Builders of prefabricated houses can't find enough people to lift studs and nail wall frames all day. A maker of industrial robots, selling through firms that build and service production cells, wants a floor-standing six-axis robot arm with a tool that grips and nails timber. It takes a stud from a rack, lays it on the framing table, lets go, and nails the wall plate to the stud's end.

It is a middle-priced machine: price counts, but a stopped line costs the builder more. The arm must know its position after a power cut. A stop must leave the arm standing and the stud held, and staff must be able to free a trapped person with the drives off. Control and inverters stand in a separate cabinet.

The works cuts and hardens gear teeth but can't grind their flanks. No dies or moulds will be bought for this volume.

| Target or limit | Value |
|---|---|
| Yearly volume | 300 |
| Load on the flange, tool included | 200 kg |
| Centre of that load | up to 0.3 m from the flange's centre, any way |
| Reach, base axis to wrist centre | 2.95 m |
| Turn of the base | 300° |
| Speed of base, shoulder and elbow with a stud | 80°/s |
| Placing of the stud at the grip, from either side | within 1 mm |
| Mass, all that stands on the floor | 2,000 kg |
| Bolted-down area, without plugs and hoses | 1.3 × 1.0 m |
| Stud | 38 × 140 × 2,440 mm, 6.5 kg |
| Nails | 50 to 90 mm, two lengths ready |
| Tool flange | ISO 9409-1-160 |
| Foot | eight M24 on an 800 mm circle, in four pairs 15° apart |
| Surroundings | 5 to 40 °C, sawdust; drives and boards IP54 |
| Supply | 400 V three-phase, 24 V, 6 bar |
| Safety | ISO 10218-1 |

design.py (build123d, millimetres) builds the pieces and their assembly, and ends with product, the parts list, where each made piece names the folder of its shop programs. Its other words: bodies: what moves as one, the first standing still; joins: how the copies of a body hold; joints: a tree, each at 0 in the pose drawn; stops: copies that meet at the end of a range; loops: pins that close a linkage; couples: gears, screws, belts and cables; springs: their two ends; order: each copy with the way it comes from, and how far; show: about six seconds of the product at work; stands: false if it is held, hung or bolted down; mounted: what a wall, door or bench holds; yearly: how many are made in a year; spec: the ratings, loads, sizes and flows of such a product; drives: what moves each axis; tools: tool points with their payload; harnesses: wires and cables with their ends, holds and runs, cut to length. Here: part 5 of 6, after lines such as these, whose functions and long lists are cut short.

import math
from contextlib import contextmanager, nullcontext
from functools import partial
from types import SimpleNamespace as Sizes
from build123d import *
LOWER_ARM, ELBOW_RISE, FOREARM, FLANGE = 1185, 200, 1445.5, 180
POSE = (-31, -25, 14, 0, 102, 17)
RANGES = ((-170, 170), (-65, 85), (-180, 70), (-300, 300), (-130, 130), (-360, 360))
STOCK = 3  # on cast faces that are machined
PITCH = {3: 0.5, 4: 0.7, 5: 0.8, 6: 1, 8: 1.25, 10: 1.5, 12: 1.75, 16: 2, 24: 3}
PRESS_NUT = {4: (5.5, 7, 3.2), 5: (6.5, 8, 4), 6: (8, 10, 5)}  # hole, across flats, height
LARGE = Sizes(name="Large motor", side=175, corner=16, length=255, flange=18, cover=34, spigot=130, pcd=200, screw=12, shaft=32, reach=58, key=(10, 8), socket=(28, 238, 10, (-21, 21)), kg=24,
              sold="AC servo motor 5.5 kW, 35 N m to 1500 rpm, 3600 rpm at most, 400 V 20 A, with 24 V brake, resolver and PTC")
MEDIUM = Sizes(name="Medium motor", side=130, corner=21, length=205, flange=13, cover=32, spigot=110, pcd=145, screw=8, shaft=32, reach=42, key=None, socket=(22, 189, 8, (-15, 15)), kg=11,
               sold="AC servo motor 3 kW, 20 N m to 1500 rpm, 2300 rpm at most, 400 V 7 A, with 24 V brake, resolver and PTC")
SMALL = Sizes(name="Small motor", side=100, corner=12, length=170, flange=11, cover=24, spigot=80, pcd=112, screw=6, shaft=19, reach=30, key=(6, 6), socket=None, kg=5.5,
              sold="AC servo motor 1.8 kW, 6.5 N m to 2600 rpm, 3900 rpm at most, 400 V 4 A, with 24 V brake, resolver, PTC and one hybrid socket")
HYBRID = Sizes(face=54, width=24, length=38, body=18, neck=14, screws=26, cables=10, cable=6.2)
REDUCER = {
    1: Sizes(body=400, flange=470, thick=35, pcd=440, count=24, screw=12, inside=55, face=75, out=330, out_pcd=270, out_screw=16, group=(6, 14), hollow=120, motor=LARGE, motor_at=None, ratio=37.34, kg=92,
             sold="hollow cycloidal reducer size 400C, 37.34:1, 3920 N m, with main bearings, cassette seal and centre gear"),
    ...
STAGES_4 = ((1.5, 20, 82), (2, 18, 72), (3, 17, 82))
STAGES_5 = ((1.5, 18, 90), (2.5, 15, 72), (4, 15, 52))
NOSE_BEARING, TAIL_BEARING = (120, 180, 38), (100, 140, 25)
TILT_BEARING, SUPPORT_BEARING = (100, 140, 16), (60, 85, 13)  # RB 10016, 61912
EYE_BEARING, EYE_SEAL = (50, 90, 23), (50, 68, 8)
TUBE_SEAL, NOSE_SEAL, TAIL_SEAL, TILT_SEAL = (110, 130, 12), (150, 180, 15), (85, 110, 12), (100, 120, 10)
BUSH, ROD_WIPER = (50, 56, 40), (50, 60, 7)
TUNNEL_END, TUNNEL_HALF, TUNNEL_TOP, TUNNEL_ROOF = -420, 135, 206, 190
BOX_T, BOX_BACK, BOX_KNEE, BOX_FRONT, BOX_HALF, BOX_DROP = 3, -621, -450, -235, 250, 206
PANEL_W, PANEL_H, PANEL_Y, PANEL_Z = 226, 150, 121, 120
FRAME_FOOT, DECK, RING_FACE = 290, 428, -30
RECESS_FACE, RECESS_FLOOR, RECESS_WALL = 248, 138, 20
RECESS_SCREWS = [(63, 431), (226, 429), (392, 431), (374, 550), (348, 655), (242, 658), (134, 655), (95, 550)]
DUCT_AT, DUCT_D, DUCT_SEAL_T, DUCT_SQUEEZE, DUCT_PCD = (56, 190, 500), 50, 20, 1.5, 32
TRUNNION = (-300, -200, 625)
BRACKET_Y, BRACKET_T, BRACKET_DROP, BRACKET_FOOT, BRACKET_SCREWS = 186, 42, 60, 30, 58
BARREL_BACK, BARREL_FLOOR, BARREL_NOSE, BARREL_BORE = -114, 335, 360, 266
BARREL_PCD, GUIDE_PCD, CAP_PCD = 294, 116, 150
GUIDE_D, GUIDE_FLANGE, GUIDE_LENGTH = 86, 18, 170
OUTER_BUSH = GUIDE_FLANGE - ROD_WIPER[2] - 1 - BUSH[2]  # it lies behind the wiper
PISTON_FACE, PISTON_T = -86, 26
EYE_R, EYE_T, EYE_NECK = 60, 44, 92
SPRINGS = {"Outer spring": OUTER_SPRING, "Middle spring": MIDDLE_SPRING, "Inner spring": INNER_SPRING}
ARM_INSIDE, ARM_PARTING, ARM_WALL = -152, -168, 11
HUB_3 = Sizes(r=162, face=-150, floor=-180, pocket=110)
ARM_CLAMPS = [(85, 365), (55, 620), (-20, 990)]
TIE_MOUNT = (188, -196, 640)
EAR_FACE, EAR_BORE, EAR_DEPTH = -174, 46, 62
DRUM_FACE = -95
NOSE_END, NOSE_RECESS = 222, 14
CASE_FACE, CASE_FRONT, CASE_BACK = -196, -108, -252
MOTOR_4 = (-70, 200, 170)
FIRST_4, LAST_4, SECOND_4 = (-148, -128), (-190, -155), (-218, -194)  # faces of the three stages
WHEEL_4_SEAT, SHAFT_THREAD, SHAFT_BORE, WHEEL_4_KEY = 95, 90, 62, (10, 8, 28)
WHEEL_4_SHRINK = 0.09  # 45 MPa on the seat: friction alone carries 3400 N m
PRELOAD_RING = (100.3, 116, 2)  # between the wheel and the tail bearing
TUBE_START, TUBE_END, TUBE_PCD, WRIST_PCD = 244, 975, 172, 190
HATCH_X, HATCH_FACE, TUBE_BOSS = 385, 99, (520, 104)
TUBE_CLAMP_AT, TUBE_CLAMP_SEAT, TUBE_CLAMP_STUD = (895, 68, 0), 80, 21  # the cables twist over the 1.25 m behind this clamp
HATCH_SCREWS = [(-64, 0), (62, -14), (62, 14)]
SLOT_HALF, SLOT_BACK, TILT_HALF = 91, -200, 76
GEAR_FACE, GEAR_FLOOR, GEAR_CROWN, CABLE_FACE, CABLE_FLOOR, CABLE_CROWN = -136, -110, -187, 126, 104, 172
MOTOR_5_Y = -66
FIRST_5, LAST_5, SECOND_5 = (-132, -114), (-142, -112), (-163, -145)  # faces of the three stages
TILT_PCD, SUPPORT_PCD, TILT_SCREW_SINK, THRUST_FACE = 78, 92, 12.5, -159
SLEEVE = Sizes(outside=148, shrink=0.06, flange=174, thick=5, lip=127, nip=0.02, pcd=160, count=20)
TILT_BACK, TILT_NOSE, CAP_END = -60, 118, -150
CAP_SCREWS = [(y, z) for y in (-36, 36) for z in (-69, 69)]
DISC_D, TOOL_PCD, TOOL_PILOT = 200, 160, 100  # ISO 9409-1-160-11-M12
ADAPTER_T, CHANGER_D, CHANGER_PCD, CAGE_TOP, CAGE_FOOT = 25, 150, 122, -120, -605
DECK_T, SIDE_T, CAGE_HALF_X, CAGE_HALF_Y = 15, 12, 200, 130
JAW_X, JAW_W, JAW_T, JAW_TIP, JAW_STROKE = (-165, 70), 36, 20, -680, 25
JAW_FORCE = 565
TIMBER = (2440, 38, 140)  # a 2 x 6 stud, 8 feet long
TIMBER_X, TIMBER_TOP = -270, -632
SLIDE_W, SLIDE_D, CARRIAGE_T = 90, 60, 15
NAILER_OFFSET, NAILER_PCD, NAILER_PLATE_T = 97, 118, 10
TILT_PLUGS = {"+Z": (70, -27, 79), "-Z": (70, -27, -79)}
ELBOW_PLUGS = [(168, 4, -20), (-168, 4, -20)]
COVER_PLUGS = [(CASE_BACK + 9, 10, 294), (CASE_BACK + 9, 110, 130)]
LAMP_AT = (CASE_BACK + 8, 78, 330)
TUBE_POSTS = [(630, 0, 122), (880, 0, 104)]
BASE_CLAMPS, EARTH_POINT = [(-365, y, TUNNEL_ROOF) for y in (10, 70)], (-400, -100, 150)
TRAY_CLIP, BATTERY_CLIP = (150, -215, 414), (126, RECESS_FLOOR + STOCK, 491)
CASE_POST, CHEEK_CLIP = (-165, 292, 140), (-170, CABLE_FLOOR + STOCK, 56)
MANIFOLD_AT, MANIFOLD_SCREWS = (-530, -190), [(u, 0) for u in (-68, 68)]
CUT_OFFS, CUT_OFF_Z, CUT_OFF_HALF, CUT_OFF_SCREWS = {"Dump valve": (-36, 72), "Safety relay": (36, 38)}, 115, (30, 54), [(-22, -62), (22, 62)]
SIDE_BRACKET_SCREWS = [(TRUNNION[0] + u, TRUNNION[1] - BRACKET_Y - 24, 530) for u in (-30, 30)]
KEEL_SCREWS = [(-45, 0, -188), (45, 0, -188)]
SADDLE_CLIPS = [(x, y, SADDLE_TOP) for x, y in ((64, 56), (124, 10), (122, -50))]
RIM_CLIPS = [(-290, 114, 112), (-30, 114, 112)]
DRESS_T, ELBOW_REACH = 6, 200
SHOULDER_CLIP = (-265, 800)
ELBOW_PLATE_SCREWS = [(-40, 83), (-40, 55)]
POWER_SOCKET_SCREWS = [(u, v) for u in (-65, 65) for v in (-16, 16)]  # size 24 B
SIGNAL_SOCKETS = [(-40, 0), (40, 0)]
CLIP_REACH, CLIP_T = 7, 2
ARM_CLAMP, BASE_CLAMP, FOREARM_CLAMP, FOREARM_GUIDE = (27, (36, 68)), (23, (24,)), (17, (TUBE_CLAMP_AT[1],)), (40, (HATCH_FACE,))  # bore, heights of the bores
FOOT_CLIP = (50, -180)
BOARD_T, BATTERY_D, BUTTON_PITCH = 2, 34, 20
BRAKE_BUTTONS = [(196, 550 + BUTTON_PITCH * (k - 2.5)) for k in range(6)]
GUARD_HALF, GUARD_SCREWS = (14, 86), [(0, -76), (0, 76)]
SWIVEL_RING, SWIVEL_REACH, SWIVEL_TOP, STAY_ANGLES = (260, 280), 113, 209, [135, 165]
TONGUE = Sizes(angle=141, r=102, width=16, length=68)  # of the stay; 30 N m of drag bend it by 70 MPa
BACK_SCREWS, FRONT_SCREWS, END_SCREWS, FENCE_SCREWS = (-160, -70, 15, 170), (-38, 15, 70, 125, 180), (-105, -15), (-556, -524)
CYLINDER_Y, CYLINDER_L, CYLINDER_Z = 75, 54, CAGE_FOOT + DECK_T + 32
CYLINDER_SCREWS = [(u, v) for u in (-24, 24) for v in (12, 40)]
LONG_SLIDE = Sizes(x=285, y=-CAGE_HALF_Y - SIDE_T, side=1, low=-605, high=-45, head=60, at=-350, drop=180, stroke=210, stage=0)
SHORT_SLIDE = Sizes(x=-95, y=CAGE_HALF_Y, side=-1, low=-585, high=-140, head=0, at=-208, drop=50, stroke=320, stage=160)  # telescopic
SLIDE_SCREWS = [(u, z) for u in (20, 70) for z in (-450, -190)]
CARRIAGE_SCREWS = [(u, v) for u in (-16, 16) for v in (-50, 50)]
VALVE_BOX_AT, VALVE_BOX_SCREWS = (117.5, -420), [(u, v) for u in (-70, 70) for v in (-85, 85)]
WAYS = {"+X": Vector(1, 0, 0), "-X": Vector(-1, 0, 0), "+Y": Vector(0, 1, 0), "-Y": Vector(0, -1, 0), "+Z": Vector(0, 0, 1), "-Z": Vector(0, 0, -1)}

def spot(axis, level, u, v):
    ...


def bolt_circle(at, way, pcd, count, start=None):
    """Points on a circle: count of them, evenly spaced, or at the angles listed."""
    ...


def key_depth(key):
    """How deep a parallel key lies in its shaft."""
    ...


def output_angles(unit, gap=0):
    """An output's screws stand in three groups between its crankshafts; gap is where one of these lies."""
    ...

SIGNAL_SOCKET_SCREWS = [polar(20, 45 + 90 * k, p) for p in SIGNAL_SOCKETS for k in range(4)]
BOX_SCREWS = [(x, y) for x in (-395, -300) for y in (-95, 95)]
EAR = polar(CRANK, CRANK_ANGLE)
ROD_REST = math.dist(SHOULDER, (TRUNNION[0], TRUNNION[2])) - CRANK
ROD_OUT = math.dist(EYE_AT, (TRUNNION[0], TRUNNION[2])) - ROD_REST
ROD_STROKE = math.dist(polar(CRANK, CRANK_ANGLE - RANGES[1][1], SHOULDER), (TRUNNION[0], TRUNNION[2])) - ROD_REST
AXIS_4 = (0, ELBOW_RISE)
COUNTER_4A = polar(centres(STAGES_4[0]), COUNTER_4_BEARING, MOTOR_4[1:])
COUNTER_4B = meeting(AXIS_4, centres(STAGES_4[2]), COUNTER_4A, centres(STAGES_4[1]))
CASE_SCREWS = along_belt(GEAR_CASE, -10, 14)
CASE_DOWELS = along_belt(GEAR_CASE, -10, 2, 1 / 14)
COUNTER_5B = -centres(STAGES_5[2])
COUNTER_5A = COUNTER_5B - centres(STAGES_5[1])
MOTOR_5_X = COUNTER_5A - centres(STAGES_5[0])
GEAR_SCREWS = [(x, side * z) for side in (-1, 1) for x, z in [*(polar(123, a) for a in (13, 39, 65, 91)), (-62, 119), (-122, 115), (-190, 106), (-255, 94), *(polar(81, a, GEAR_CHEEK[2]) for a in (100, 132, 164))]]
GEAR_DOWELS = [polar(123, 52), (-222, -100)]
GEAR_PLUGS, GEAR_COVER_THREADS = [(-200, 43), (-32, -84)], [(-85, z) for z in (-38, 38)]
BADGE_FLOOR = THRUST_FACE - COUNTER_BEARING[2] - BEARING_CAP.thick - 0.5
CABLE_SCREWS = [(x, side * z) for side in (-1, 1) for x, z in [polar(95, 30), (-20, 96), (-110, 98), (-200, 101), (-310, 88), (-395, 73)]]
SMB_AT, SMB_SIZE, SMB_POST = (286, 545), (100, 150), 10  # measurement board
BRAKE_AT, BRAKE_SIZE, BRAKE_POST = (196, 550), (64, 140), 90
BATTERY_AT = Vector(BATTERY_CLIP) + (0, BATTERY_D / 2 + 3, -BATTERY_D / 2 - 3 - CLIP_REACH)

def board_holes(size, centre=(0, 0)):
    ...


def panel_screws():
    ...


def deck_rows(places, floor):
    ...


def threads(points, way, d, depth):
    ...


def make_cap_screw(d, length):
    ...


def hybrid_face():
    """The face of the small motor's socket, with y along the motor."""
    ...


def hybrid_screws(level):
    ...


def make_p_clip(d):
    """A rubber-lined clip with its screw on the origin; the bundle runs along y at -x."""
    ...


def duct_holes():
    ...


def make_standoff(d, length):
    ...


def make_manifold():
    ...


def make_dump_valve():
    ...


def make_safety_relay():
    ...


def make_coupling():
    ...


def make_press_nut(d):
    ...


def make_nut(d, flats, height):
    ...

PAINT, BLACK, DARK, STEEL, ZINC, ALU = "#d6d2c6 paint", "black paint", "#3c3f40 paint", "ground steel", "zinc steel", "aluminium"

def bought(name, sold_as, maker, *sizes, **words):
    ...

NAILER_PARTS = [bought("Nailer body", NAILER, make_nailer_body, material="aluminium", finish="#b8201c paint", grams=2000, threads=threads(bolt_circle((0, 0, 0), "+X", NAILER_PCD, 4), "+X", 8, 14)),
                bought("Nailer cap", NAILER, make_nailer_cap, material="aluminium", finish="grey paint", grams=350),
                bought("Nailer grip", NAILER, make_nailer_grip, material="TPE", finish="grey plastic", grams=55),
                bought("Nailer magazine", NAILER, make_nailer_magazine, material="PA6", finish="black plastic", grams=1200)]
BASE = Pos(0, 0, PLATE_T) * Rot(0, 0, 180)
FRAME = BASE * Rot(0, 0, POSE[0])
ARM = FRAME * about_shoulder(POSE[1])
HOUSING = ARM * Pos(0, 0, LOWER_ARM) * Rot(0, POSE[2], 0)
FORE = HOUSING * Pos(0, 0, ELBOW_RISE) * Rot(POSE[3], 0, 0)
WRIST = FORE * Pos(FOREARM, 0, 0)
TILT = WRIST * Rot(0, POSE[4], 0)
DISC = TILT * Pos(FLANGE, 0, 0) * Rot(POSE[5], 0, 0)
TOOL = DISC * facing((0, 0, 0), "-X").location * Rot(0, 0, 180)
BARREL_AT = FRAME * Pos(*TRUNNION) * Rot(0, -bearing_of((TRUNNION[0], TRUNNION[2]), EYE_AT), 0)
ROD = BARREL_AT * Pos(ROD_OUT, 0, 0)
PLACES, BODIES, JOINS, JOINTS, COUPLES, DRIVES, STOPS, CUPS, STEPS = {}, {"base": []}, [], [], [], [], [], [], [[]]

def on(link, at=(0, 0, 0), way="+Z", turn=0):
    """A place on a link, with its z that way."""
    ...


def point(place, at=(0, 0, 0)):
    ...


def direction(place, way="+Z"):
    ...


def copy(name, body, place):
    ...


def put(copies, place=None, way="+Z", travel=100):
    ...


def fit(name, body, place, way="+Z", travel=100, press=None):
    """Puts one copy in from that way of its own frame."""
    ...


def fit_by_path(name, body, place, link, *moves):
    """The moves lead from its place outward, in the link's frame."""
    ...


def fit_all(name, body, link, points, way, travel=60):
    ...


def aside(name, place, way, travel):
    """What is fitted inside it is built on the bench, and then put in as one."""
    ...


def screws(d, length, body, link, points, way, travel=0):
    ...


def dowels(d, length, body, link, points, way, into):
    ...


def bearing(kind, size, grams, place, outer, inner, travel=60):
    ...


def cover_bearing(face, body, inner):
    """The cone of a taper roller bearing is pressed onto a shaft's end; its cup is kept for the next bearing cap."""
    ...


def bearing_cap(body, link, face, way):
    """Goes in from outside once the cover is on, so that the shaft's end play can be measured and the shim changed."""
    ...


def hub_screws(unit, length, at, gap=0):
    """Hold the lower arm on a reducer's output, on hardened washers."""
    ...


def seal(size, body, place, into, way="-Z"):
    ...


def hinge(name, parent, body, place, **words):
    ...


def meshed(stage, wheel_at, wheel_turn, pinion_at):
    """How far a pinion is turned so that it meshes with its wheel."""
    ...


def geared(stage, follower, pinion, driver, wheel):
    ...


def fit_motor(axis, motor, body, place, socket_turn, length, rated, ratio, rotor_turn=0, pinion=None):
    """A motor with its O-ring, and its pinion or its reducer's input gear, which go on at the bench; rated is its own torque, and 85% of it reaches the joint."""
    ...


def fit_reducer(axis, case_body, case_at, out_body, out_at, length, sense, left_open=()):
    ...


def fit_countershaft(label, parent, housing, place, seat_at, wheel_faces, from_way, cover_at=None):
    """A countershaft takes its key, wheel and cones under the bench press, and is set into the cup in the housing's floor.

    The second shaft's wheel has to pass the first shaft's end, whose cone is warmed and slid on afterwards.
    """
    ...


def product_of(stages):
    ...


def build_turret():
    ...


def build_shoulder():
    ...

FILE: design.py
def build_balancer():
    x, y, z = TRUNNION
    guide, cover, eye = on(BARREL_AT, (BARREL_NOSE, 0, 0), "+X"), on(BARREL_AT, (BARREL_BACK, 0, 0), "-X"), on(ROD, (ROD_REST, 0, 0), "-Y")
    with aside("balancer", FRAME, "-X", 800):
        fit("Balancer housing", "balancer", BARREL_AT)
        with aside("rod guide", guide, "+Z", 200):
            fit("Rod guide", "balancer", guide)
            fit("Bush", "balancer", guide * Pos(0, 0, OUTER_BUSH), press="Rod guide-1")
            fit("Rod wiper", "balancer", guide * Pos(0, 0, GUIDE_FLANGE - ROD_WIPER[2]), travel=20, press="Rod guide-1")
            fit("Bush", "balancer", guide * Pos(0, 0, -GUIDE_LENGTH), "-Z", press="Rod guide-1")
        screws(10, 35, "balancer", guide, bolt_circle((0, 0, GUIDE_FLANGE), "+Z", GUIDE_PCD, 6), "+Z")
        with aside("piston rod", ROD, "+X", 520):
            fit("Rod eye", "piston rod", eye)
            seal(EYE_SEAL, "piston rod", eye * Pos(0, 0, -EYE_T / 2), "Rod eye-1")
            bearing("spherical roller bearing 22210", EYE_BEARING, 600, eye * Pos(0, 0, -EYE_BEARING[2] / 2), ("piston rod", "Rod eye-1"), ("lower arm", "Eye shaft-1"))
            fit("Seal ring", "piston rod", eye * Pos(0, 0, EYE_BEARING[2] / 2), press="Rod eye-1")
            seal(EYE_SEAL, "piston rod", on(eye, (0, 0, EYE_T / 2), "-Z"), "Seal ring-1")
            fit_all("Grease nipple", "piston rod", eye, [(EYE_R, 0, 0)], "+X")
            fit("Piston rod", "piston rod", on(ROD, way="+X"), "-Z")
        for name, spring in SPRINGS.items():  # a press holds them while the piston is bolted on
            fit(name, "balancer", on(ROD, (PISTON_FACE - spring.back, 0, 0), "+X"), "-Z", 500)
        fit("Piston", "piston rod", ROD * Pos(PISTON_FACE, 0, 0), "-X", 120)
        fit_all("Washer M24", "piston rod", ROD, [(PISTON_FACE - PISTON_T, 0, 0)], "-X")
        fit_all("Piston bolt", "piston rod", ROD, [(PISTON_FACE - PISTON_T - 4, 0, 0)], "-X", 110)
        fit("Balancer cover", "balancer", cover)
        screws(10, 25, "balancer", cover, bolt_circle((0, 0, 10), "+Z", BARREL_PCD, 8), "+Z")
        fit("Balancer cap", "balancer", cover * Pos(0, 0, 10))
        screws(8, 16, "balancer", cover, bolt_circle((0, 0, 18), "+Z", CAP_PCD, 4), "+Z")
        for side, way in ((1, "+Y"), (-1, "-Y")):
            place = on(FRAME, (x, y + side * BRACKET_Y, z), "-Y")
            with aside(f"trunnion bracket {way}", FRAME, way, 60):
                fit("Bush", "frame", place * Pos(0, 0, -BUSH[2] / 2), press=fit("Trunnion bracket", "frame", place))
    screws(16, 55, "frame", FRAME, [(x + u * BRACKET_SCREWS, y + v * BRACKET_Y, z - BRACKET_DROP + BRACKET_FOOT) for u in (-1, 1) for v in (-1, 1)], "+Z")
    end = y - EYE_T / 2 - 1
    # A forked shim between eye and ear backs the eye while the shaft is pressed through its bearing.
    fit("Eye shaft", "lower arm", on(ARM, (EAR[0], EAR_FACE + EAR_DEPTH - 4, EAR[1]), "-Y"), travel=130, press="Lower arm-1")
    fit("Eye cover", "lower arm", on(ARM, (EAR[0], end, EAR[1]), "-Y"))
    screws(16, 30, "lower arm", ARM, [(EAR[0], end - 8, EAR[1])], "-Y")
    hinge("trunnion", "frame", "balancer", on(FRAME, TRUNNION, "+Y"))
    JOINTS.append({"name": "piston", "type": "slide", "on": "balancer", "moves": "piston rod", "at": point(guide), "axis": direction(guide), "range": [-ROD_OUT, ROD_STROKE - ROD_OUT]})


def build_upper_arm():
    unit, gears = REDUCER[3], on(HOUSING, way="+X")
    turn_b = meshed(STAGES_4[2], AXIS_4, POSE[3] + 90, COUNTER_4B)
    turn_a = meshed(STAGES_4[1], COUNTER_4B, turn_b, COUNTER_4A)
    shafts = {"4a": gears * Pos(*COUNTER_4A) * Rot(0, 0, turn_a), "4b": gears * Pos(*COUNTER_4B) * Rot(0, 0, turn_b)}
    housing, shaft, case = ("arm housing", "Arm housing-1"), ("forearm", "Axis 4 shaft-1"), on(HOUSING, (0, DRUM_FACE, 0), "+Y")
    mouth = NOSE_END - NOSE_RECESS
    with aside("upper arm", HOUSING, "+Y", 100):
        fit("Arm housing", "arm housing", HOUSING)
        bearing("taper roller bearing 32024", NOSE_BEARING, 3300, on(HOUSING, (mouth - NOSE_SEAL[2] - 2 - NOSE_BEARING[2], *AXIS_4), "+X"), housing, shaft, travel=100)
        seal(NOSE_SEAL, "arm housing", on(HOUSING, (mouth, *AXIS_4), "-X"), "Arm housing-1")
        with aside("forearm", FORE, "+X", 500):
            fit("Forearm tube", "forearm", FORE)
            fit("Axis 4 shaft", "forearm", FORE, "-X")
            screws(10, 35, "forearm", FORE, bolt_circle((NOSE_END + 2, 0, 0), "-X", TUBE_PCD, 16), "-X")
        bearing("taper roller bearing 32920", TAIL_BEARING, 1150, on(HOUSING, (LAST_4[1] + PRELOAD_RING[2] + TAIL_BEARING[2], *AXIS_4), "-X"), housing, shaft, travel=150)
        fit("Preload ring", "forearm", on(FORE, (LAST_4[1], 0, 0), "+X"), "-Z", 120)
        fit_countershaft("4a", *housing, shafts["4a"], FIRST_4[1] + 3, FIRST_4, "+Z")
        key = fit_by_path("Axis 4 key", "forearm", FORE * Pos(sum(LAST_4) / 2 + 1, 0, (WHEEL_4_SEAT + WHEEL_4_SHRINK) / 2 - key_depth(WHEEL_4_KEY)), FORE, (0, 0, 15), (-120, 0, 0))
        JOINS.append([key, "Axis 4 shaft-1", "press"])
        fit("Axis 4 wheel", "forearm", on(FORE, way="+X", turn=90), "-Z", 120, press="Axis 4 shaft-1")
        fit("Lock nut", "forearm", on(FORE, (LAST_4[0], 0, 0), "-X"))
        fit_countershaft("4b", *housing, shafts["4b"], LAST_4[1] + 3, SECOND_4, "-Z", SECOND_4[0] - 3)
        cover_bearing(shafts["4a"] * Pos(0, 0, SECOND_4[0] - 3), "arm housing", ("countershaft 4a", "Countershaft 4a-1"))
        dowels(8, 20, "arm housing", HOUSING, [(CASE_FACE + 11, *p) for p in CASE_DOWELS], "-X", "Arm housing-1")
        with aside("housing cover", HOUSING, "-X", 80):
            fit("Housing cover", "arm housing", HOUSING)
            seal(TAIL_SEAL, "arm housing", on(HOUSING, (SECOND_4[0] - 10 - TAIL_SEAL[2], *AXIS_4), "+X"), "Housing cover-1", "+Z")
        screws(8, 35, "arm housing", HOUSING, [(CASE_FACE - 21, *p) for p in CASE_SCREWS], "-X")
        for centre in (COUNTER_4B, COUNTER_4A):
            bearing_cap("arm housing", HOUSING, (SECOND_4[0] - 3, *centre), "-X")
        with aside("liner", FORE, "-X", 420):
            fit("Liner mouth", "forearm", on(FORE, way="+X"), press="Axis 4 shaft-1")
            fit("Shaft liner", "forearm", on(FORE, way="+X"), travel=30, press="Liner mouth-1")
        fit_all("Oil plug", "arm housing", HOUSING, [*COVER_PLUGS, ELBOW_PLUGS[1]], "-X", 30)
        fit_all("Oil plug", "arm housing", HOUSING, ELBOW_PLUGS[:1], "+X", 30)
        fit_all("Lamp", "arm housing", HOUSING, [LAMP_AT], "-X")
        fit_reducer(3, "arm housing", case, "lower arm", on(ARM, (0, DRUM_FACE, LOWER_ARM), "+Y"), 50, -1)
    hub_screws(unit, 50, (0, HUB_3.floor, LOWER_ARM))
    fit_motor(3, LARGE, "arm housing", case * Pos(0, 0, unit.motor_at), 0, 35, 35, unit.ratio)
    fit_motor(4, MEDIUM, "arm housing", on(HOUSING, MOTOR_4, "+X"), -90, 25, 20, product_of(STAGES_4), meshed(STAGES_4[0], COUNTER_4A, turn_a, MOTOR_4[1:]), "Axis 4 pinion")
    geared(STAGES_4[2], "countershaft 4b", "Countershaft 4b-1", "axis 4", "Axis 4 wheel-1")
    geared(STAGES_4[1], "countershaft 4a", "Countershaft 4a-1", "countershaft 4b", "Wheel 4b-1")
    geared(STAGES_4[0], "rotor 4", "Axis 4 pinion-1", "countershaft 4a", "Wheel 4a-1")


def wrist_turns():
    """How far countershafts 5b and 5a and the motor's pinion are turned."""
    turn_b = meshed(STAGES_5[2], (0, 0), POSE[4], (COUNTER_5B, 0))
    turn_a = meshed(STAGES_5[1], (COUNTER_5B, 0), turn_b, (COUNTER_5A, 0))
    return turn_b, turn_a, meshed(STAGES_5[0], (COUNTER_5A, 0), turn_a, (MOTOR_5_X, 0))


def build_wrist():
    unit, gears, (turn_b, turn_a, _) = REDUCER[6], on(WRIST, way="+Y"), wrist_turns()
    shafts = {"5a": gears * Pos(COUNTER_5A, 0) * Rot(0, 0, turn_a), "5b": gears * Pos(COUNTER_5B, 0) * Rot(0, 0, turn_b)}
    housing, case = ("forearm", "Wrist housing-1"), on(TILT, (TILT_NOSE, 0, 0), "-X")
    with aside("wrist", WRIST, "+X", 60):
        fit("Wrist housing", "forearm", WRIST)
        seal(TILT_SEAL, "forearm", on(WRIST, (0, -TILT_HALF - 3, 0), "-Y"), "Wrist housing-1", "+Z")
        with aside("main bearing", gears, "-Z", 60):  # into the warmed housing
            liner = fit("Bearing sleeve", "forearm", gears, press="Wrist housing-1")
            bearing("crossed roller bearing RB 10016, split outer ring", TILT_BEARING, 830, gears * Pos(0, 0, GEAR_FLOOR), ("forearm", liner), ("tilt", "Axis 5 wheel-1"))
        fit_all("Countersunk screw M5x16", "forearm", gears, bolt_circle((0, 0, GEAR_FLOOR - SLEEVE.thick + 0.15), "+Z", SLEEVE.pcd, SLEEVE.count), "-Z", 40)
        with aside("tilt housing", TILT, "+X", 320):
            fit("Tilt housing", "tilt", TILT)
            for way, port in TILT_PLUGS.items():
                fit_all("Oil plug", "tilt", TILT, [port], way, 30)
            fit_reducer(6, "tilt", case, "tool", on(DISC, (TILT_NOSE - FLANGE, 0, 0), "-X"), 35, -1, STAY_ANGLES)
            stay = case * Pos(0, 0, -unit.thick - DRESS_T)
            fit("Swivel stay", "tilt", stay * Rot(0, 0, TONGUE.angle), "-Z")
            screws(8, 40, "tilt", stay, bolt_circle((0, 0, 0), "+Z", unit.pcd, STAY_ANGLES), "-Z")
            fit_motor(6, SMALL, "tilt", case * Pos(0, 0, unit.motor_at), 0, 20, 6.5, unit.ratio)
            fit("Tilt cap", "tilt", TILT, "-X")
            screws(6, 20, "tilt", TILT, [(TILT_BACK - 10, *p) for p in CAP_SCREWS], "-X")
            bearing("sealed ball bearing 61912-2RS", SUPPORT_BEARING, 200, gears * Pos(0, 0, TILT_HALF - SUPPORT_BEARING[2]), ("tilt", "Tilt housing-1"), ("forearm", "Support shaft-1"))
        fit("Support shaft", "forearm", gears)
        screws(8, 20, "forearm", WRIST, bolt_circle((0, CABLE_FLOOR + 7, 0), "+Y", SUPPORT_PCD, 6), "+Y")
        with aside("axis 5 wheel", gears, "-Z", 100):  # its ten screws draw it home in the crossed roller bearing
            cover_bearing(gears * Pos(0, 0, THRUST_FACE), "forearm", ("tilt", fit("Axis 5 wheel", "tilt", on(TILT, way="+Y"))))
        screws(12, 70, "tilt", TILT, bolt_circle((0, LAST_5[0] + TILT_SCREW_SINK, 0), "-Y", TILT_PCD, 10), "-Y")
        fit_countershaft("5a", *housing, shafts["5a"], GEAR_FLOOR - 1, FIRST_5, "+Z")
        fit_countershaft("5b", *housing, shafts["5b"], GEAR_FLOOR - 1, SECOND_5, "-Z", SECOND_5[0] - 2)
        cover_bearing(shafts["5a"] * Pos(0, 0, SECOND_5[0] - 2), "forearm", ("countershaft 5a", "Countershaft 5a-1"))
        dowels(8, 20, "forearm", WRIST, [(x, GEAR_FACE + 11, z) for x, z in GEAR_DOWELS], "-Y", "Wrist housing-1")
        fit("Gear cover", "forearm", WRIST, "-Y")
        screws(8, 30, "forearm", WRIST, [(x, GEAR_FACE - 14, z) for x, z in GEAR_SCREWS], "-Y")
        for face in ((0, THRUST_FACE, 0), (COUNTER_5B, SECOND_5[0] - 2, 0), (COUNTER_5A, SECOND_5[0] - 2, 0)):
            bearing_cap("forearm", WRIST, face, "-Y")
        JOINS.append([fit("Badge", "forearm", on(WRIST, (0, BADGE_FLOOR, 0), "-Y"), travel=20), "Gear cover-1", "glue"])
        fit_all("Oil plug", "forearm", WRIST, [(x, GEAR_CROWN + 6, z) for x, z in GEAR_PLUGS], "-Y", 30)
        flange = on(DISC, way="+X")
        fit("Turning disc", "tool", flange)
        screws(8, 20, "tool", flange, bolt_circle((0, 0, -15.5), "+Z", unit.out_pcd, output_angles(unit)), "+Z")
    for hole in bolt_circle((TUBE_END - 21, 0, 0), "-X", WRIST_PCD, 12):
        screws(12, 45, "forearm", FORE, [hole], "-X")
    geared(STAGES_5[2], "countershaft 5b", "Countershaft 5b-1", "axis 5", "Axis 5 wheel-1")
    geared(STAGES_5[1], "countershaft 5a", "Countershaft 5a-1", "countershaft 5b", "Wheel 5b-1")
    geared(STAGES_5[0], "rotor 5", "Axis 5 pinion-1", "countershaft 5a", "Wheel 5a-1")


def standoff(d, length):
    return bought(f"Standoff M{d}x{length}", f"hexagon standoff M{d} x {length}, male and female", make_standoff, d, length, material="steel", finish=ZINC, grams=0.021 * d * d * length,
                  threads=[{"male": True, "d": d, "pitch": PITCH[d], "from": [0, 0, 0], "to": [0, 0, -d - 3]}, *threads([(0, 0, length)], "+Z", d, d + 4)])


def clip(name, d, body, link, at, way, along, post=0, travel=15, round_it=None):
    """A P-clip, on a standoff if post says how long, for a bundle that runs along that direction, or closed round a piece."""
    place = link * Plane(Vector(at) + WAYS[way] * post, x_dir=Vector(along).cross(WAYS[way]), z_dir=WAYS[way]).location
    if post:
        fit(standoff(6, post), body, place * Pos(0, 0, -post), travel=15)
    piece = bought(f"P-clip {d}", f"rubber-lined P-clip DIN 3016, {d} x 15", make_p_clip, d, material="steel", finish=ZINC, grams=4 + 0.6 * d)
    with aside(name, place, "+Z", travel) if round_it else nullcontext():
        new = fit(piece, body, place, travel=travel)
        if round_it:
            JOINS.append([fit(round_it[0], body, round_it[1]), new, "clamp"])
    (screw,) = screws(6, 10, body, place, [(0, 0, CLIP_T)], "+Z", travel)
    HOLDS[name] = {"by": new, "at": point(place, (-d / 2 - 3 - CLIP_REACH, 0, d / 2 + 3)), "along": direction(place, "+Y"), **({"after": screw} if "Base clamp" in PLACES else {})}


def press_nuts(d, link, points, way, into, body="base"):
    name = bought(f"Press-in nut M{d}", f"press-in nut M{d} with knurled collar", make_press_nut, d, material="steel", finish=ZINC, grams=0.012 * d**3,
                  threads=threads([(0, 0, -2)], "-Z", d, PRESS_NUT[d][2] + 2))
    JOINS.extend([nut, into, "press"] for nut in fit_all(name, body, link, points, way, 10))


def panel_place(side):
    return on(BASE, (BOX_BACK - 2 * BOX_T, side * PANEL_Y, PANEL_Z), "-X")


def cut_off_place(name):
    return on(BASE, (MANIFOLD_AT[0] + CUT_OFFS[name][0], BOX_HALF + 2 * BOX_T, CUT_OFF_Z), "+Y")


def build_electrics():
    clip("battery", BATTERY_D, "frame", FRAME, BATTERY_CLIP, "+Y", (1, 0, 0), travel=140, round_it=("Battery", on(FRAME, BATTERY_AT, "+X")))
    for name, centre, size, post in (("Measurement board", SMB_AT, SMB_SIZE, SMB_POST), ("Brake board", BRAKE_AT, BRAKE_SIZE, BRAKE_POST)):
        fit_all(standoff(3, post), "frame", FRAME, [(u, RECESS_FLOOR, v) for u, v in board_holes(size, centre)], "+Y", 140)
        fit(name, "frame", on(FRAME, (centre[0], RECESS_FLOOR + post, centre[1]), "+Y"), travel=140)
        screws(3, 6, "frame", FRAME, [(u, RECESS_FLOOR + post + BOARD_T, v) for u, v in board_holes(size, centre)], "+Y")
    with aside("connector box", BASE, "-X", 300):
        box = fit("Connector box", "base", BASE * Pos(0, 0, TUNNEL_TOP + STOCK))
        press_nuts(6, BASE * Pos(*MANIFOLD_AT, TUNNEL_TOP + STOCK), MANIFOLD_SCREWS, "-Z", box)
        for side in (-1, 1):
            press_nuts(5, panel_place(side), [(*p, -BOX_T) for p in panel_screws()], "-Z", box)
        for name in CUT_OFFS:
            press_nuts(5, cut_off_place(name), [(*p, -BOX_T) for p in CUT_OFF_SCREWS], "-Z", box)
        JOINS.append([fit("Connector box floor", "base", BASE, "-Z", 220), box, "weld"])
    screws(6, 12, "base", BASE, [(*p, TUNNEL_TOP + STOCK + BOX_T) for p in BOX_SCREWS], "+Z")
    for name, (x, y, z) in zip(("tunnel", "base"), BASE_CLAMPS):  # they go in by a window of the box, and are screwed on from above
        clamp = fit_by_path("Base clamp", "base", on(BASE, (x, y, z), "-Z", 90), BASE, (0, 70 - y, -40), (-320, 0, 0))
        screws(6, 30, "base", BASE, [(x + u, y, TUNNEL_TOP + STOCK + BOX_T) for u in (-20, 20)], "+Z")
        HOLDS[name] = {"by": clamp, "at": point(BASE, (x, y, z - BASE_CLAMP[1][0])), "along": direction(BASE, "+X")}
    fit_all(bought("Earth screw", "ISO4762 M6x12", make_cap_screw, 6, 12), "base", BASE, [EARTH_POINT], "-X", 20)
    for name, side, holes in (("Power panel", -1, POWER_SOCKET_SCREWS), ("Signal panel", 1, SIGNAL_SOCKET_SCREWS)):
        with aside(name.lower(), panel_place(side), "+Z", 100):
            press_nuts(4, panel_place(side), holes, "-Z", fit(name, "base", panel_place(side)))
        screws(5, 10, "base", panel_place(side), [(*p, BOX_T) for p in panel_screws()], "+Z")
    fit("Power socket", "base", panel_place(-1) * Pos(0, 0, BOX_T))
    screws(4, 10, "base", panel_place(-1), [(*p, BOX_T + 4) for p in POWER_SOCKET_SCREWS], "+Z")
    fit_all("Signal socket", "base", panel_place(1), [(*p, BOX_T) for p in SIGNAL_SOCKETS], "+Z")
    screws(4, 10, "base", panel_place(1), [(*p, BOX_T + 4) for p in SIGNAL_SOCKET_SCREWS], "+Z")
    fit("Shoulder bracket", "frame", on(FRAME, (0, SIDE_BRACKET_SCREWS[0][1], 0), "-Y"))
    screws(10, 20, "frame", FRAME, [(x, y - DRESS_T, z) for x, y, z in SIDE_BRACKET_SCREWS], "-Y")
    under = HOUSING * Pos(0, 0, KEEL_SCREWS[0][2] - DRESS_T)
    fit("Elbow bracket", "arm housing", under, "-Z", 30)
    screws(10, 20, "arm housing", under, [p[:2] for p in KEEL_SCREWS], "-Z")
    (x, high), (_, low) = ELBOW_PLATE_SCREWS
    fit("Elbow plate", "arm housing", on(under, (x + 30, ELBOW_REACH + 2 * DRESS_T, (high + low) / 2 - 25), "+Y"))
    screws(6, 10, "arm housing", under, [(x, ELBOW_REACH + 2 * DRESS_T + BOX_T, z) for x, z in ELBOW_PLATE_SCREWS], "+Y")


def close_covers():
    cover = on(FRAME, (0, RECESS_FACE + BOX_T, 0), "-Y")
    with aside("recess cover", FRAME, "+Y", 60):
        fit("Recess cover", "frame", cover)
        for cap in fit_all("Button cap", "frame", FRAME, [(u, RECESS_FACE, v) for u, v in BRAKE_BUTTONS], "+Y", 30):
            JOINS.append([cap, "Recess cover-1", "snap"])
        guard = on(FRAME, spot("Y", RECESS_FACE + BOX_T, *BRAKE_AT), "+Y")
        press_nuts(6, guard, [(*p, -BOX_T) for p in GUARD_SCREWS], "-Z", "Recess cover-1", "frame")
        fit("Button guard", "frame", guard, travel=30)
        screws(6, 12, "frame", guard, [(*p, BOX_T) for p in GUARD_SCREWS], "+Z")
    screws(6, 12, "frame", FRAME, [(u, RECESS_FACE + BOX_T, v) for u, v in RECESS_SCREWS], "+Y")
    fit("Cable cover", "forearm", WRIST, "+Y")
    screws(6, 30, "forearm", WRIST, [(x, CABLE_FACE + 21, z) for x, z in CABLE_SCREWS], "+Y")
    hatch = on(FORE, (HATCH_X, -HATCH_FACE, 0), "-Y")
    fit("Hatch", "forearm", hatch, travel=20)
    screws(6, 12, "forearm", hatch, [(*p, BOX_T) for p in HATCH_SCREWS], "+Z")


def slides(name, body, place, way, stroke, by, newtons, speed):
    # An air cylinder has no brake: its check valves hold it when the air fails
    JOINTS.append({"name": name, "type": "slide", "on": "tool", "moves": body, "at": point(place), "axis": direction(place, way), "range": stroke})
    STOPS.extend({"joint": name, "at": end, "between": by[::-1]} for end in stroke)
    DRIVES.append({"joint": name, "by": by, "rated": newtons, "peak": newtons, "speed": speed, "brake": True})


def nailer_place(slide):
    return TOOL * Pos(slide.x + (CARRIAGE_T if slide.side > 0 else -CARRIAGE_T - NAILER_PLATE_T), slide.y - SLIDE_D / 2 + NAILER_OFFSET, slide.at - slide.drop)

def build_tool():
    dowels(12, 30, "tool", TOOL, [(-TOOL_PCD / 2, 0, 14)], "-Z", "Turning disc-1")
    fit("Tool adapter", "tool", TOOL, "-Z")
    screws(12, 30, "tool", TOOL, bolt_circle((0, 0, -12), "+Z", TOOL_PCD, 6), "-Z")
    put([copy("Tool changer", "tool", TOOL), copy("Swivel ring", "tilt", TILT)], TOOL, "-Z")
    screws(10, 40, "tool", TOOL, bolt_circle((0, 0, -ADAPTER_T - 20), "+Z", CHANGER_PCD, 6, 0), "-Z")
    fit("Cage top", "tool", TOOL * Pos(0, 0, CAGE_TOP - DECK_T), "-Z")
    screws(10, 30, "tool", TOOL, bolt_circle((0, 0, CAGE_TOP - DECK_T), "+Z", CHANGER_PCD, 6), "-Z")
    back, front, end = on(TOOL, (0, -CAGE_HALF_Y, 0), "-Y"), on(TOOL, (0, CAGE_HALF_Y + SIDE_T, 0), "-Y"), on(TOOL, (-CAGE_HALF_X - SIDE_T, 0, 0), "+X")
    for wall, place, way, label, level, slide in (("Cage back", back, "-Y", "Long", "lower", LONG_SLIDE), ("Cage front", front, "+Y", "Short", "upper", SHORT_SLIDE)):
        body, nailer, out = f"{level} nailer", nailer_place(slide), "+X" if slide.side > 0 else "-X"
        carriage = TOOL * Pos(slide.x, slide.y - SLIDE_D / 2, slide.at) * Rot(0, 0, 90 - 90 * slide.side)
        with aside(wall.lower(), TOOL, way, 300):
            unit = [copy(f"{label} slide", "tool", TOOL * Pos(slide.x, slide.y, 0)), copy(f"{label} slide carriage", body, carriage)]
            if slide.stage:
                unit.insert(1, copy(f"{label} slide stage", f"{level} stage", TOOL * Pos(slide.x, slide.y, 0)))
            put(unit)
            fit(wall, "tool", place, "-Z")
            screws(8, 20, "tool", TOOL, [(slide.x - slide.side * u, slide.y + SIDE_T, z) for u, z in SLIDE_SCREWS], "+Y")
            with aside(body, TOOL, out, 300):
                housing, *others = [copy(part, body, nailer) for part in NAILER_PARTS]
                put([housing, *others])
                JOINS.extend([part, housing, "press"] for part in others)  # the nailer is sold screwed together
                fit(f"{level.capitalize()} nailer plate", body, on(nailer, way="+X"))
                screws(8, 20, body, nailer, bolt_circle((NAILER_PLATE_T, 0, 0), "+X", NAILER_PCD, 4), "+X")
            screws(8, 20, body, carriage, [(CARRIAGE_T + NAILER_PLATE_T, *p) for p in CARRIAGE_SCREWS], "+X")
        if slide.stage:  # the screw drives the stage, and the carriage runs on along it at twice its speed
            slides(f"{level} slide", f"{level} stage", carriage, "-Z", [0, slide.stage], unit[:2], 400, 100)
            JOINTS.append({**JOINTS[-1], "name": f"{level} carriage", "on": f"{level} stage", "moves": body, "range": [0, slide.stroke]})
            STOPS.extend({"joint": f"{level} carriage", "at": stop, "between": unit[:0:-1]} for stop in (0, slide.stroke))
            COUPLES.append({"follows": f"{level} carriage", "drive": f"{level} slide", "ratio": slide.stroke / slide.stage, "between": unit[:0:-1], "unit": True})
        else:
            slides(f"{level} slide", body, carriage, "-Z", [0, slide.stroke], unit, 400, 300)
    floor = TOOL * Pos(0, 0, CAGE_FOOT)
    with aside("cage floor", TOOL, "-Z", 150):
        fit("Cage floor", "tool", floor)
        for k, x in enumerate(JAW_X, 1):
            cylinder, finger = floor * Pos(x, CYLINDER_Y, DECK_T), on(TOOL, (x, TIMBER[1] / 2, 0), "+X")
            unit = [copy("Jaw cylinder", "tool", cylinder), copy("Jaw piston", f"jaw {k}", cylinder)]
            put(unit, cylinder)
            screws(8, 25, "tool", cylinder, [(*p, -DECK_T) for p in CYLINDER_SCREWS], "-Z")
            fit("Moving jaw", f"jaw {k}", finger, "+Y", 160)
            screws(8, 30, f"jaw {k}", finger, [(0, CYLINDER_Z + v, 0) for v in (-16, 16)], "-X")
            fit("Fixed jaw", "tool", on(TOOL * Pos(x, -TIMBER[1] / 2, 0) * Rot(0, 0, 180), way="+X"), "-Y")
            screws(8, 30, "tool", floor, [(x + u, -(TIMBER[1] + JAW_T) / 2, DECK_T) for u in (-9, 9)], "+Z")
            slides(f"jaw {k}", f"jaw {k}", cylinder * Pos(0, 0, 32), "+Y", [-3, JAW_STROKE - 3], unit, JAW_FORCE, 100)
    screws(6, 25, "tool", back, deck_rows(BACK_SCREWS, 3), "+Z")
    screws(6, 25, "tool", front, [p[:2] for p in deck_rows(FRONT_SCREWS, 5)], "-Z")
    fit("Cage end", "tool", end, "-Z")
    screws(6, 25, "tool", end, [p[:2] for p in deck_rows(END_SCREWS, 2)], "-Z")
    fit("Nail fence", "tool", end * Pos(0, 0, -DRESS_T), "-Z")
    screws(6, 16, "tool", end, [(5, z, -DRESS_T) for z in FENCE_SCREWS], "-Z")
    box = on(TOOL, (VALVE_BOX_AT[0], CAGE_HALF_Y + SIDE_T, VALVE_BOX_AT[1]), "+Y")
    fit("Valve box", "tool", box)
    screws(6, 12, "tool", box, [(*p, 4) for p in VALVE_BOX_SCREWS], "+Z")
    fit("Timber", "tool", TOOL * Pos(TIMBER_X, 0, TIMBER_TOP - TIMBER[2] / 2), "-Z")


LINKS = ("base", "frame", "lower arm", "arm housing", "forearm", "tilt", "tool")
for k, place in enumerate((FRAME * Pos(0, 0, FRAME_FOOT), on(ARM, way="+Y"), on(HOUSING, (0, DRUM_FACE, 0), "+Y"), on(FORE, way="+X"), on(TILT, way="+Y"), on(DISC, (TILT_NOSE - FLANGE, 0, 0), "+X"))):
    hinge(f"axis {k + 1}", LINKS[k], LINKS[k + 1], place, range=[end - POSE[k] for end in RANGES[k]])
SOCKETS, HOLDS = {}, {}


def wire_wrist():
    """The clamp is closed on the cables outside the wrist. While motor 5 is out, a hand takes it in by the motor's window, and sets its studs through the tube's wall."""
    x = TUBE_CLAMP_AT[0]
    clamp = fit_by_path("Forearm clamp", "forearm", on(FORE, TUBE_CLAMP_AT, "-Y", 90), FORE, (0, -38, 0), (FOREARM + MOTOR_5_X - x, 0, 0), (0, 200, 0))
    for name, level in (("Washer M6", TUBE_CLAMP_SEAT), ("Nut M6", TUBE_CLAMP_SEAT + 1.6)):
        fit_all(name, "forearm", FORE, [(x + u, level, 0) for u in (-20, 20)], "+Y", 20)
    HOLDS["forearm"] = {"by": clamp, "at": point(FORE, (x, 0, 0)), "along": direction(FORE, "+X"), "after": clamp}
    fit_motor(5, MEDIUM, "forearm", on(WRIST, (MOTOR_5_X, MOTOR_5_Y, 0), "+Y"), 0, 30, 20, product_of(STAGES_5), wrist_turns()[2], "Axis 5 pinion")
    face = PLACES["Small motor stator"][0] * hybrid_face().location
    plug = fit("Motor plug", "tilt", face, travel=80)
    screws(4, 25, "tilt", face, hybrid_screws(HYBRID.body), "+Z", 80)
    SOCKETS[6] = []
    for name, u in (("power neck", -HYBRID.cables / 2), ("signal neck", HYBRID.cables / 2)):
        SOCKETS[6].append(("Small motor stator-1", face, (u, 0, 6), "+Z"))
        HOLDS[name] = {"by": plug, "at": point(face, (u, 0, HYBRID.body + HYBRID.neck / 2)), "along": direction(face), "after": plug}


def fit_clips():
    duct = on(FRAME, DUCT_AT, "+X")  # the plugs pass the open duct; then the seal is laid round the cables and pushed home
    grommet = fit("Duct seal", "frame", duct, "-Z", DUCT_SEAL_T + 2, press="Frame-1")
    for (name, _), centre in duct_holes():
        HOLDS[f"duct {name}"] = {"by": grommet, "at": point(duct, centre), "along": direction(duct), "after": grommet}
    clip("tray", 27, "frame", FRAME, TRAY_CLIP, "+Z", (-0.25, 1, 0))
    clip("saddle", 27, "arm housing", HOUSING, SADDLE_CLIPS[0], "+Z", (-0.6, -0.8, 0))
    clip("case", 18, "arm housing", HOUSING, CASE_POST, "+Y", (1, 0, 0))
    clip("cheek", 15, "forearm", WRIST, CHEEK_CLIP, "+Y", (-1, 0, 0))
    clip("bracket", 27, "frame", FRAME, spot("Y", SIDE_BRACKET_SCREWS[0][1] - DRESS_T, *SHOULDER_CLIP), "-Y", (0.8, 0, 0.6))
    clip("user saddle", 21, "arm housing", HOUSING, SADDLE_CLIPS[1], "+Z", (0.6, 0.8, 0))
    clip("dress saddle", 20, "arm housing", HOUSING, SADDLE_CLIPS[2], "+Z", (0.9, 0.4, 0), post=20)
    clip("tube 1", 20, "forearm", FORE, TUBE_POSTS[0], "+Z", (1, 0, 0))
    clip("tube 2", 20, "forearm", FORE, TUBE_POSTS[1], "+Z", (1, 0.25, 0))
    clip("rim 1", 20, "forearm", WRIST, RIM_CLIPS[0], "+Z", (-1, -0.3, 0))
    clip("rim 2", 20, "forearm", WRIST, RIM_CLIPS[1], "+Z", (1, 0.3, 0))
    for k, (x, z) in enumerate(ARM_CLAMPS, 1):
        for name, rise in zip(("arm", "dress"), ARM_CLAMP[1]):
            HOLDS[f"{name} {k}"] = {"by": f"Arm clamp-{k}", "at": point(ARM, (x, ARM_INSIDE - ARM_WALL - rise, z)), "along": direction(ARM)}
    hatch = on(FORE, (HATCH_X, HATCH_FACE, 0), "+Y")
    with aside("clamp hatch", hatch, "+Z", 120):
        fit("Clamp hatch", "forearm", hatch)
        fit("Forearm guide", "forearm", on(hatch, way="-Z", turn=90))
        screws(6, 10, "forearm", hatch, [(u, 0, BOX_T) for u in (-20, 20)], "+Z")
    screws(6, 12, "forearm", hatch, [(*p, BOX_T) for p in HATCH_SCREWS], "+Z")
    fit("Tie mount", "lower arm", on(ARM, TIE_MOUNT, "+X"), travel=20)
    screws(6, 16, "lower arm", ARM, [Vector(TIE_MOUNT) + (8, 0, 0)], "+X")
    fit("Hose stay", "base", MANIFOLD * Pos(0, 0, -DRESS_T), travel=20)
    fit("Manifold", "base", MANIFOLD, travel=50)
    screws(6, 20, "base", MANIFOLD, [(*p, 5) for p in MANIFOLD_SCREWS], "+Z")
    for name in CUT_OFFS:
        fit(name, "base", cut_off_place(name), travel=30)
        screws(5, 12, "base", cut_off_place(name), [(*p, 4) for p in CUT_OFF_SCREWS], "+Z")
    clip("foot", 27, "base", MANIFOLD, (*FOOT_CLIP, 0), "+Z", (-0.5, 1, 0))
    for name, at in zip(("Air coupling", "User socket"), COUPLINGS):
        place = on(PLACES["Elbow plate"][0], at, "+X")
        fit(name, "arm housing", place, travel=30)
        fit("Bulkhead nut", "arm housing", on(place, (0, 0, -BOX_T), "-Z"), travel=20)


MANIFOLD = BASE * Pos(*MANIFOLD_AT, TUNNEL_TOP + STOCK + BOX_T + DRESS_T)
COUPLINGS, BULKHEAD_THREAD = [(2 * BOX_T, 28, 30), (2 * BOX_T, 0, 30)], {"d": 16, "pitch": 1.5, "from": [0, 0, 0]}
bought("Manifold", "supply block with four push-in air outlets and two M12 sockets", make_manifold, material="aluminium", finish=ALU, grams=520)
bought("Dump valve", "two-channel monitored safety exhaust valve G1/2, 24 V, spring return, with soft start and silencer, ISO 13849 category 4", make_dump_valve, material="aluminium", finish=BLACK, grams=1000)
bought("Safety relay", "safety relay box IP67, two force-guided relays with feedback, 24 V 10 A, ISO 13849 category 4", make_safety_relay, material="PA6", finish="black plastic", grams=380)
bought("Air coupling", "bulkhead air coupling 14, self-sealing", make_coupling, material="brass", finish="nickel", grams=45, threads=[{"male": True, **BULKHEAD_THREAD, "to": [0, 0, -16]}])
bought("User socket", "bulkhead coupler M12, 8 poles", make_coupling, material="brass", finish="black plastic", grams=35, threads=[{"male": True, **BULKHEAD_THREAD, "to": [0, 0, -16]}])
bought("Bulkhead nut", "bulkhead lock nut M16 x 1.5", make_nut, 16, 20, 6, material="brass", finish="nickel", grams=8, threads=[{"male": False, **BULKHEAD_THREAD, "to": [0, 0, 6]}])
for build in (build_turret, build_shoulder, build_balancer, build_upper_arm, build_wrist, build_electrics, wire_wrist, fit_clips, close_covers, build_tool):
    build()


# ================================================================ wiring
# Supplies, all from the controller's cabinet through the base's sockets; its two-channel stop circuit cuts the inverters and both poles of the brakes' supply:
#   six inverters, 400 V: motor 2, 20 A, and motors 1 and 3, held to their reducers' 15 and 16 A, on 4 mm2 in two bundles;
#     motors 4 and 5, 7 A on 1 mm2; motor 6, 4 A on 0.5 mm2 (power socket)
#   earth: one core to each motor's case, and one to the base; the cabinet fuses every supply, and its inverters limit the cables' heating
#   24 V 4 A for the brakes (first signal socket): one monitored contactor lies in +24VB and another in 0VB, so no single fault keeps a brake open;
#     the brake board has a fuse, a diode and a clamp for each coil, and no switch in their way. Its buttons carry 2 mA, and work two transistors in series
#     that feed a coil from +24VS, which only the cabinet's service key turns on, together with 0VB, while the inverters are off
#   every motor has one cable for its phases and another, screened and twisted in pairs, for resolver, PTC and brake; those of motor 6 share one plug
#   24 V 0.15 A and the RS-485 link (second signal socket): the measurement board reads the six resolvers and chains the PTCs
#   3.6 V from the battery, when the 24 V fail: the board goes on exciting and reading the resolvers in bursts, and counts their turns; 24 V 1 W for the lamp (power socket)
#   24 V 8 A on 2.5 mm2, fieldbus and 6 bar for the tool (manifold): the valve box drives both slides (3 A each) and both jaws,
#     keeps both nailers under pressure and fires each by its pilot line; 6.6 A in all lose 0.8 V on the way
#   the same two stop channels hold the safety relay and the dump valve ahead of the manifold, and read both back before a restart. A stop cuts the tool's 24 V
#     and exhausts its air, whatever the fieldbus says: the slides' brakes close, the nailers are emptied, and the jaws' check valves keep the stud
def end(on_copy, link, at, out, by, **words):
    ways = {word: direction(link, words.pop(word)) for word in ("exit", "row") if word in words}
    return {"on": on_copy, "by": by, "at": point(link, at), "out": direction(link, out), **ways, **words}


def via(link, *points):
    return [point(link, p) for p in points]


def harness(name, ends, runs, after=None, breakouts=None, **lines):
    used = [stop for run in runs for stop in (run["via"] if isinstance(run, dict) else run) if isinstance(stop, str)]
    holds = {k: hold for k, hold in HOLDS.items() if k in used} | {k: {"at": point(link, at), "along": direction(link, along)} for k, (link, at, along) in (breakouts or {}).items()}
    HARNESSES.append({"name": name, **({"after": after} if after else {}), "ends": ends, "holds": holds, "runs": runs, **lines})


def tied(*stops):
    return {"via": list(stops), "cover": "ties"}


def valve_port(x, z, by, **words):
    """A port in the valve box's back, reached through a window of the cage."""
    return end("Valve box-1", TOOL, (x, CAGE_HALF_Y + SIDE_T, z), "-Y", by, **words)


def tool_line(name, start, finish, length, points, *lines):
    harness(name, {"a": start, "b": finish}, [["a", length, *via(TOOL, *points), "b"]], cables=list(lines))


def cable(kind, start, finish, cores, **words):
    """cores: net, pin, pin, amps, and the size if it isn't the cable's"""
    colours = ("white", "brown", "green", "yellow", "grey", "pink", "blue", "red", "black", "violet", "clear")
    return {"kind": kind, "from": start, "to": finish, "cores": [[net, str(a), str(b), " ".join(["green-yellow" if net == "PE" else colour, *size]), amps] for (net, a, b, amps, *size), colour in zip(cores, colours)], **words}


def hose(start, finish, d=8):
    return {"kind": f"blue PU hose {d}x{ {4: 2.5, 6: 4}.get(d, d - 3)}", "d": d, "from": start, "to": finish}


def signal_nets(axis):
    """Pins 1 to 11 of a motor's connector on the measurement board: five pairs and the screen's drain wire."""
    exciter = "A" if axis < 4 else "B"
    return [f"EXC{exciter}_P", f"EXC{exciter}_N", f"SIN{axis}_P", f"SIN{axis}_N", f"COS{axis}_P", f"COS{axis}_N", "0VB", f"BRAKE{axis}", f"PTC{axis - 1}", f"PTC{axis}", "GND"]


def power_cable(axis):
    size, amps = {1: (4, 15), 2: (4, 20), 3: (4, 16), 4: (1, 7), 5: (1, 7), 6: (0.5, 4)}[axis]  # at each joint's rated torque
    phases = [(f"{phase}{axis}", 4 * axis - 4 + k, k, amps) for k, phase in enumerate("UVW", 1)]
    return cable(f"4x{size} screened robot cable", "power", f"m{axis}", [*phases, ("PE", 4 * axis, 4, 0)])


def signal_cable(axis):
    size = 0.14 if axis == 6 else 0.25  # the finer cable twists with axis 5
    return cable(f"11x{size} screened twisted-pair robot cable", f"j{axis}", f"s{axis}", [(net, k, k, 0.7 if k in (7, 8) else 0.05) for k, net in enumerate(signal_nets(axis), 1)])


def straight(nets, amps):
    return [(net, k, k, amps) for k, net in enumerate(nets, 1)]


def on_board(ref, board="Measurement board-1"):
    return {"board": board, "ref": ref, "keyed": "labelled, and cut to reach its own header"}


HARNESSES, WIRED = [], "Base clamp-2"  # the cables go in while the panels, hatches, covers and clips are still off
BUS_NETS = ["+24V", "GND", "RS485A", "RS485B", "PTC0", "PTC6"]
BRAKE_SUPPLY_NETS = ["+24VB", "0VB", "+24VS"]
LINK_NETS = [*(f"BRAKE{axis}" for axis in range(1, 7)), "0VB", "0VB"]
FIELD_CORES = [("+24VT", 1, 1, 8), ("CANH", 2, 2, 0.05, "0.75 mm2"), ("0VT", 3, 3, 8), ("CANL", 4, 4, 0.05, "0.75 mm2")]
FIELD_CABLE_D = 9.5
SLIDE_CORES = [*((phase, 1.5) for phase in ("A1", "A2", "B1", "B2")), ("BRAKE", 0.3), ("0V", 0.3), ("24V", 0.02), ("HOME", 0.02)]
LAMP_FOOT = Vector(LAMP_AT) + (-14, 12, 0)

harness("Arm", after=WIRED,
        ends={"power": end("Power panel-1", panel_place(-1), (0, 0, BOX_T - 12), "-Z", "heavy-duty 27", drawn="Power socket-1", amps=40),
              "earth": end("Earth screw-1", BASE, EARTH_POINT, "-Z", "ring M6", row="-X"),
              "supply": end("Signal panel-1", panel_place(1), (*SIGNAL_SOCKETS[0], BOX_T - 12), "-Z", "M23 6", drawn="Signal socket-1", keyed="insert turned 0 degrees"),
              "bus": end("Signal panel-1", panel_place(1), (*SIGNAL_SOCKETS[1], BOX_T - 12), "-Z", "M23 6", drawn="Signal socket-2", keyed="insert turned 20 degrees"),
              "m1": end(*SOCKETS[1][0], "M23 6", exit="-Z"), "m2": end(*SOCKETS[2][0], "M23 6"), "m3": end(*SOCKETS[3][1], "M23 6"), "s3": end(*SOCKETS[3][0], "M23 12"),
              "m4": end(*SOCKETS[4][0], "M17 4"), "s4": end(*SOCKETS[4][1], "M17 12"),
              "m5": end(*SOCKETS[5][1], "M17 4", after="Motor plug-1"), "s5": end(*SOCKETS[5][0], "M17 12", after="Motor plug-1"),  # the power plugs are rated 630 V
              "m6": end(*SOCKETS[6][0], "heavy-duty 4", drawn="Motor plug-1", after="Motor plug-1"), "s6": end(*SOCKETS[6][1], "heavy-duty 12", drawn="Motor plug-1", after="Motor plug-1"),
              "lamp": end("Lamp-1", HOUSING, LAMP_FOOT, "+Y", "lead"),
              "brakes": on_board("J1", "Brake board-1"), **{f"j{k}": on_board(f"J{k}") for k in range(3, 8)}},
        breakouts={"elbow": (HOUSING, (235, 215, 215), (0, 0.4, -1))},
        runs=[tied("power", 360, "base"), tied("power", 330, "tunnel"), ["power", 270, "earth"], ["supply", 305, "base"], ["bus", 320, "base"],
              ["base", 1080, *via(BASE, (-250, 50, 105), (-150, 150, 50), (-20, 130, 45), (-15, 5, 130), (-15, 0, 400)), "deck"],
              ["tunnel", 1240, *via(BASE, (-250, -20, 110), (-110, -30, 55), (15, -5, 130), (15, 0, 400), (35, -50, 490), (80, -130, 460)), "tray"],
              ["deck", 180, "m1"], ["deck", 460, *via(FRAME, (50, 200, 590), (75, 330, 700)), "m2"],
              ["deck", 200, *via(FRAME, (0, 125, 545), (5, 175, 525)), "duct j7", 326, *via(FRAME, (230, 205, 540), (300, 215, 590)), "j7"],
              ["deck", 175, *via(FRAME, (8, 120, 535), (15, 165, 512)), "duct brakes", 131, *via(FRAME, (150, 180, 508)), "brakes"],
              *([f"j{k}", inside, *via(FRAME, (x, 212, z), (165, 205, 498)), f"duct j{k}", outside, *via(FRAME, (12, 135, 468), (45, 60, 462)), "pedestal"]
                for k, (inside, x, z, outside) in enumerate(((286, 262, 500, 250), (231, 210, 500, 250), (254, 236, 500, 260), (285, 262, 514, 270)), 3)),
              tied("pedestal", 240, *via(FRAME, (62, -100, 445)), "tray"),
              ["tray", 885, *via(FRAME, (160, -335, 490), (235, -320, 660)), *via(ARM, (30, -235, 100)), "arm 1"], tied("arm 1", 270, "arm 2", 395, "arm 3"),
              ["arm 3", 895, *via(ARM, (-20, -270, 1130), (-40, -310, 1330)), *via(HOUSING, (-50, -170, 330)), "saddle"], tied("saddle", 325, *via(HOUSING, (190, 160, 325)), "elbow"),
              ["elbow", 315, *via(HOUSING, (250, 280, 60)), "m3"], ["elbow", 270, *via(HOUSING, (235, 275, 80)), "s3"],
              ["elbow", 370, *via(HOUSING, (230, 200, 40), (175, 185, -25)), "m4"], ["elbow", 370, *via(HOUSING, (230, 215, 40), (175, 215, -25)), "s4"],
              tied("elbow", 505, *via(HOUSING, (200, 275, 130), (0, 300, 112)), "case"),
              ["case", 1760, *via(HOUSING, (-310, 280, 120), (-400, 150, 160), (-350, 20, 195), (-240, 0, 200), (200, 0, 200), (HATCH_X, 0, 200)), "forearm"],
              ["case", 405, *via(HOUSING, (-245, 295, 150), (-262, 220, 290)), "lamp"],
              tied("forearm", 465, *via(WRIST, (-480, -8, 20), (-410, -8, 68), (-320, 25, 80), (-240, 105, 76)), "cheek"),
              ["cheek", 370, *via(WRIST, (-110, 118, 70), (-75, 122, 30), (-115, 122, -22)), "m5"], ["cheek", 400, *via(WRIST, (-115, 124, 74), (-88, 130, 40), (-120, 124, 6)), "s5"],
              ["forearm", 695, *via(WRIST, (-490, 12, 25), (-410, 15, 68), (-335, 50, 76), (-260, 125, 75), (-135, 161, 22), (-75, 161, 8), (-20, 139, 2)), "power neck", 19, "m6"],
              ["forearm", 688, *via(WRIST, (-490, 20, 22), (-410, 26, 68), (-340, 58, 76), (-268, 130, 72), (-135, 161, 12), (-82, 161, 0), (-28, 139, -2)), "signal neck", 19, "s6"]],
        cables=[*(power_cable(axis) for axis in range(1, 7)), *(signal_cable(axis) for axis in range(3, 7)),
                cable("6x0.25 screened robot cable", "bus", "j7", straight(BUS_NETS, 0.15)),
                cable("3x0.75 robot cable", "supply", "brakes", straight(BRAKE_SUPPLY_NETS, 4)),
                cable("2x0.25 robot cable", "power", "lamp", [("LAMP", 25, 1, 0.05), ("LAMP0V", 26, 2, 0.05)])],
        wires=[["PE", "power.27", "earth.1", "4 mm2 green-yellow"]])
harness("Signal 1", {"j1": on_board("J1"), "s1": end(*SOCKETS[1][1], "M23 12", exit="-Z")}, [["j1", 231, *via(FRAME, (200, 215, 505)), "duct j1", 172, "s1"]], WIRED, cables=[signal_cable(1)])
harness("Signal 2", {"j2": on_board("J2"), "s2": end(*SOCKETS[2][1], "M23 12")}, [["j2", 258, *via(FRAME, (235, 215, 498), (165, 213, 504)), "duct j2", 460, *via(FRAME, (10, 260, 540), (60, 345, 700)), "s2"]], WIRED, cables=[signal_cable(2)])
harness("Brake link", {"a": on_board("J2", "Brake board-1"), "b": on_board("J9")}, [["a", 75, "b"]], WIRED,
        wires=[[net, f"a.{k}", f"b.{k}", "AWG22 black" if k > 6 else "AWG22 red", 2 if k > 6 else 0.7] for k, net in enumerate(LINK_NETS, 1)])
harness("Battery lead", {"cell": end("Battery-1", FRAME, BATTERY_AT + (31, 0, 0), "+X", "lead"), "j8": on_board("J8")}, [["cell", 215, *via(FRAME, (196, 160, 470), (205, 165, 550), (245, 178, 590)), "j8"]], WIRED,
        wires=[["VBAT", "cell.1", "j8.1", "AWG24 red", 0.01], ["GND", "cell.2", "j8.2", "AWG24 black", 0.01]])
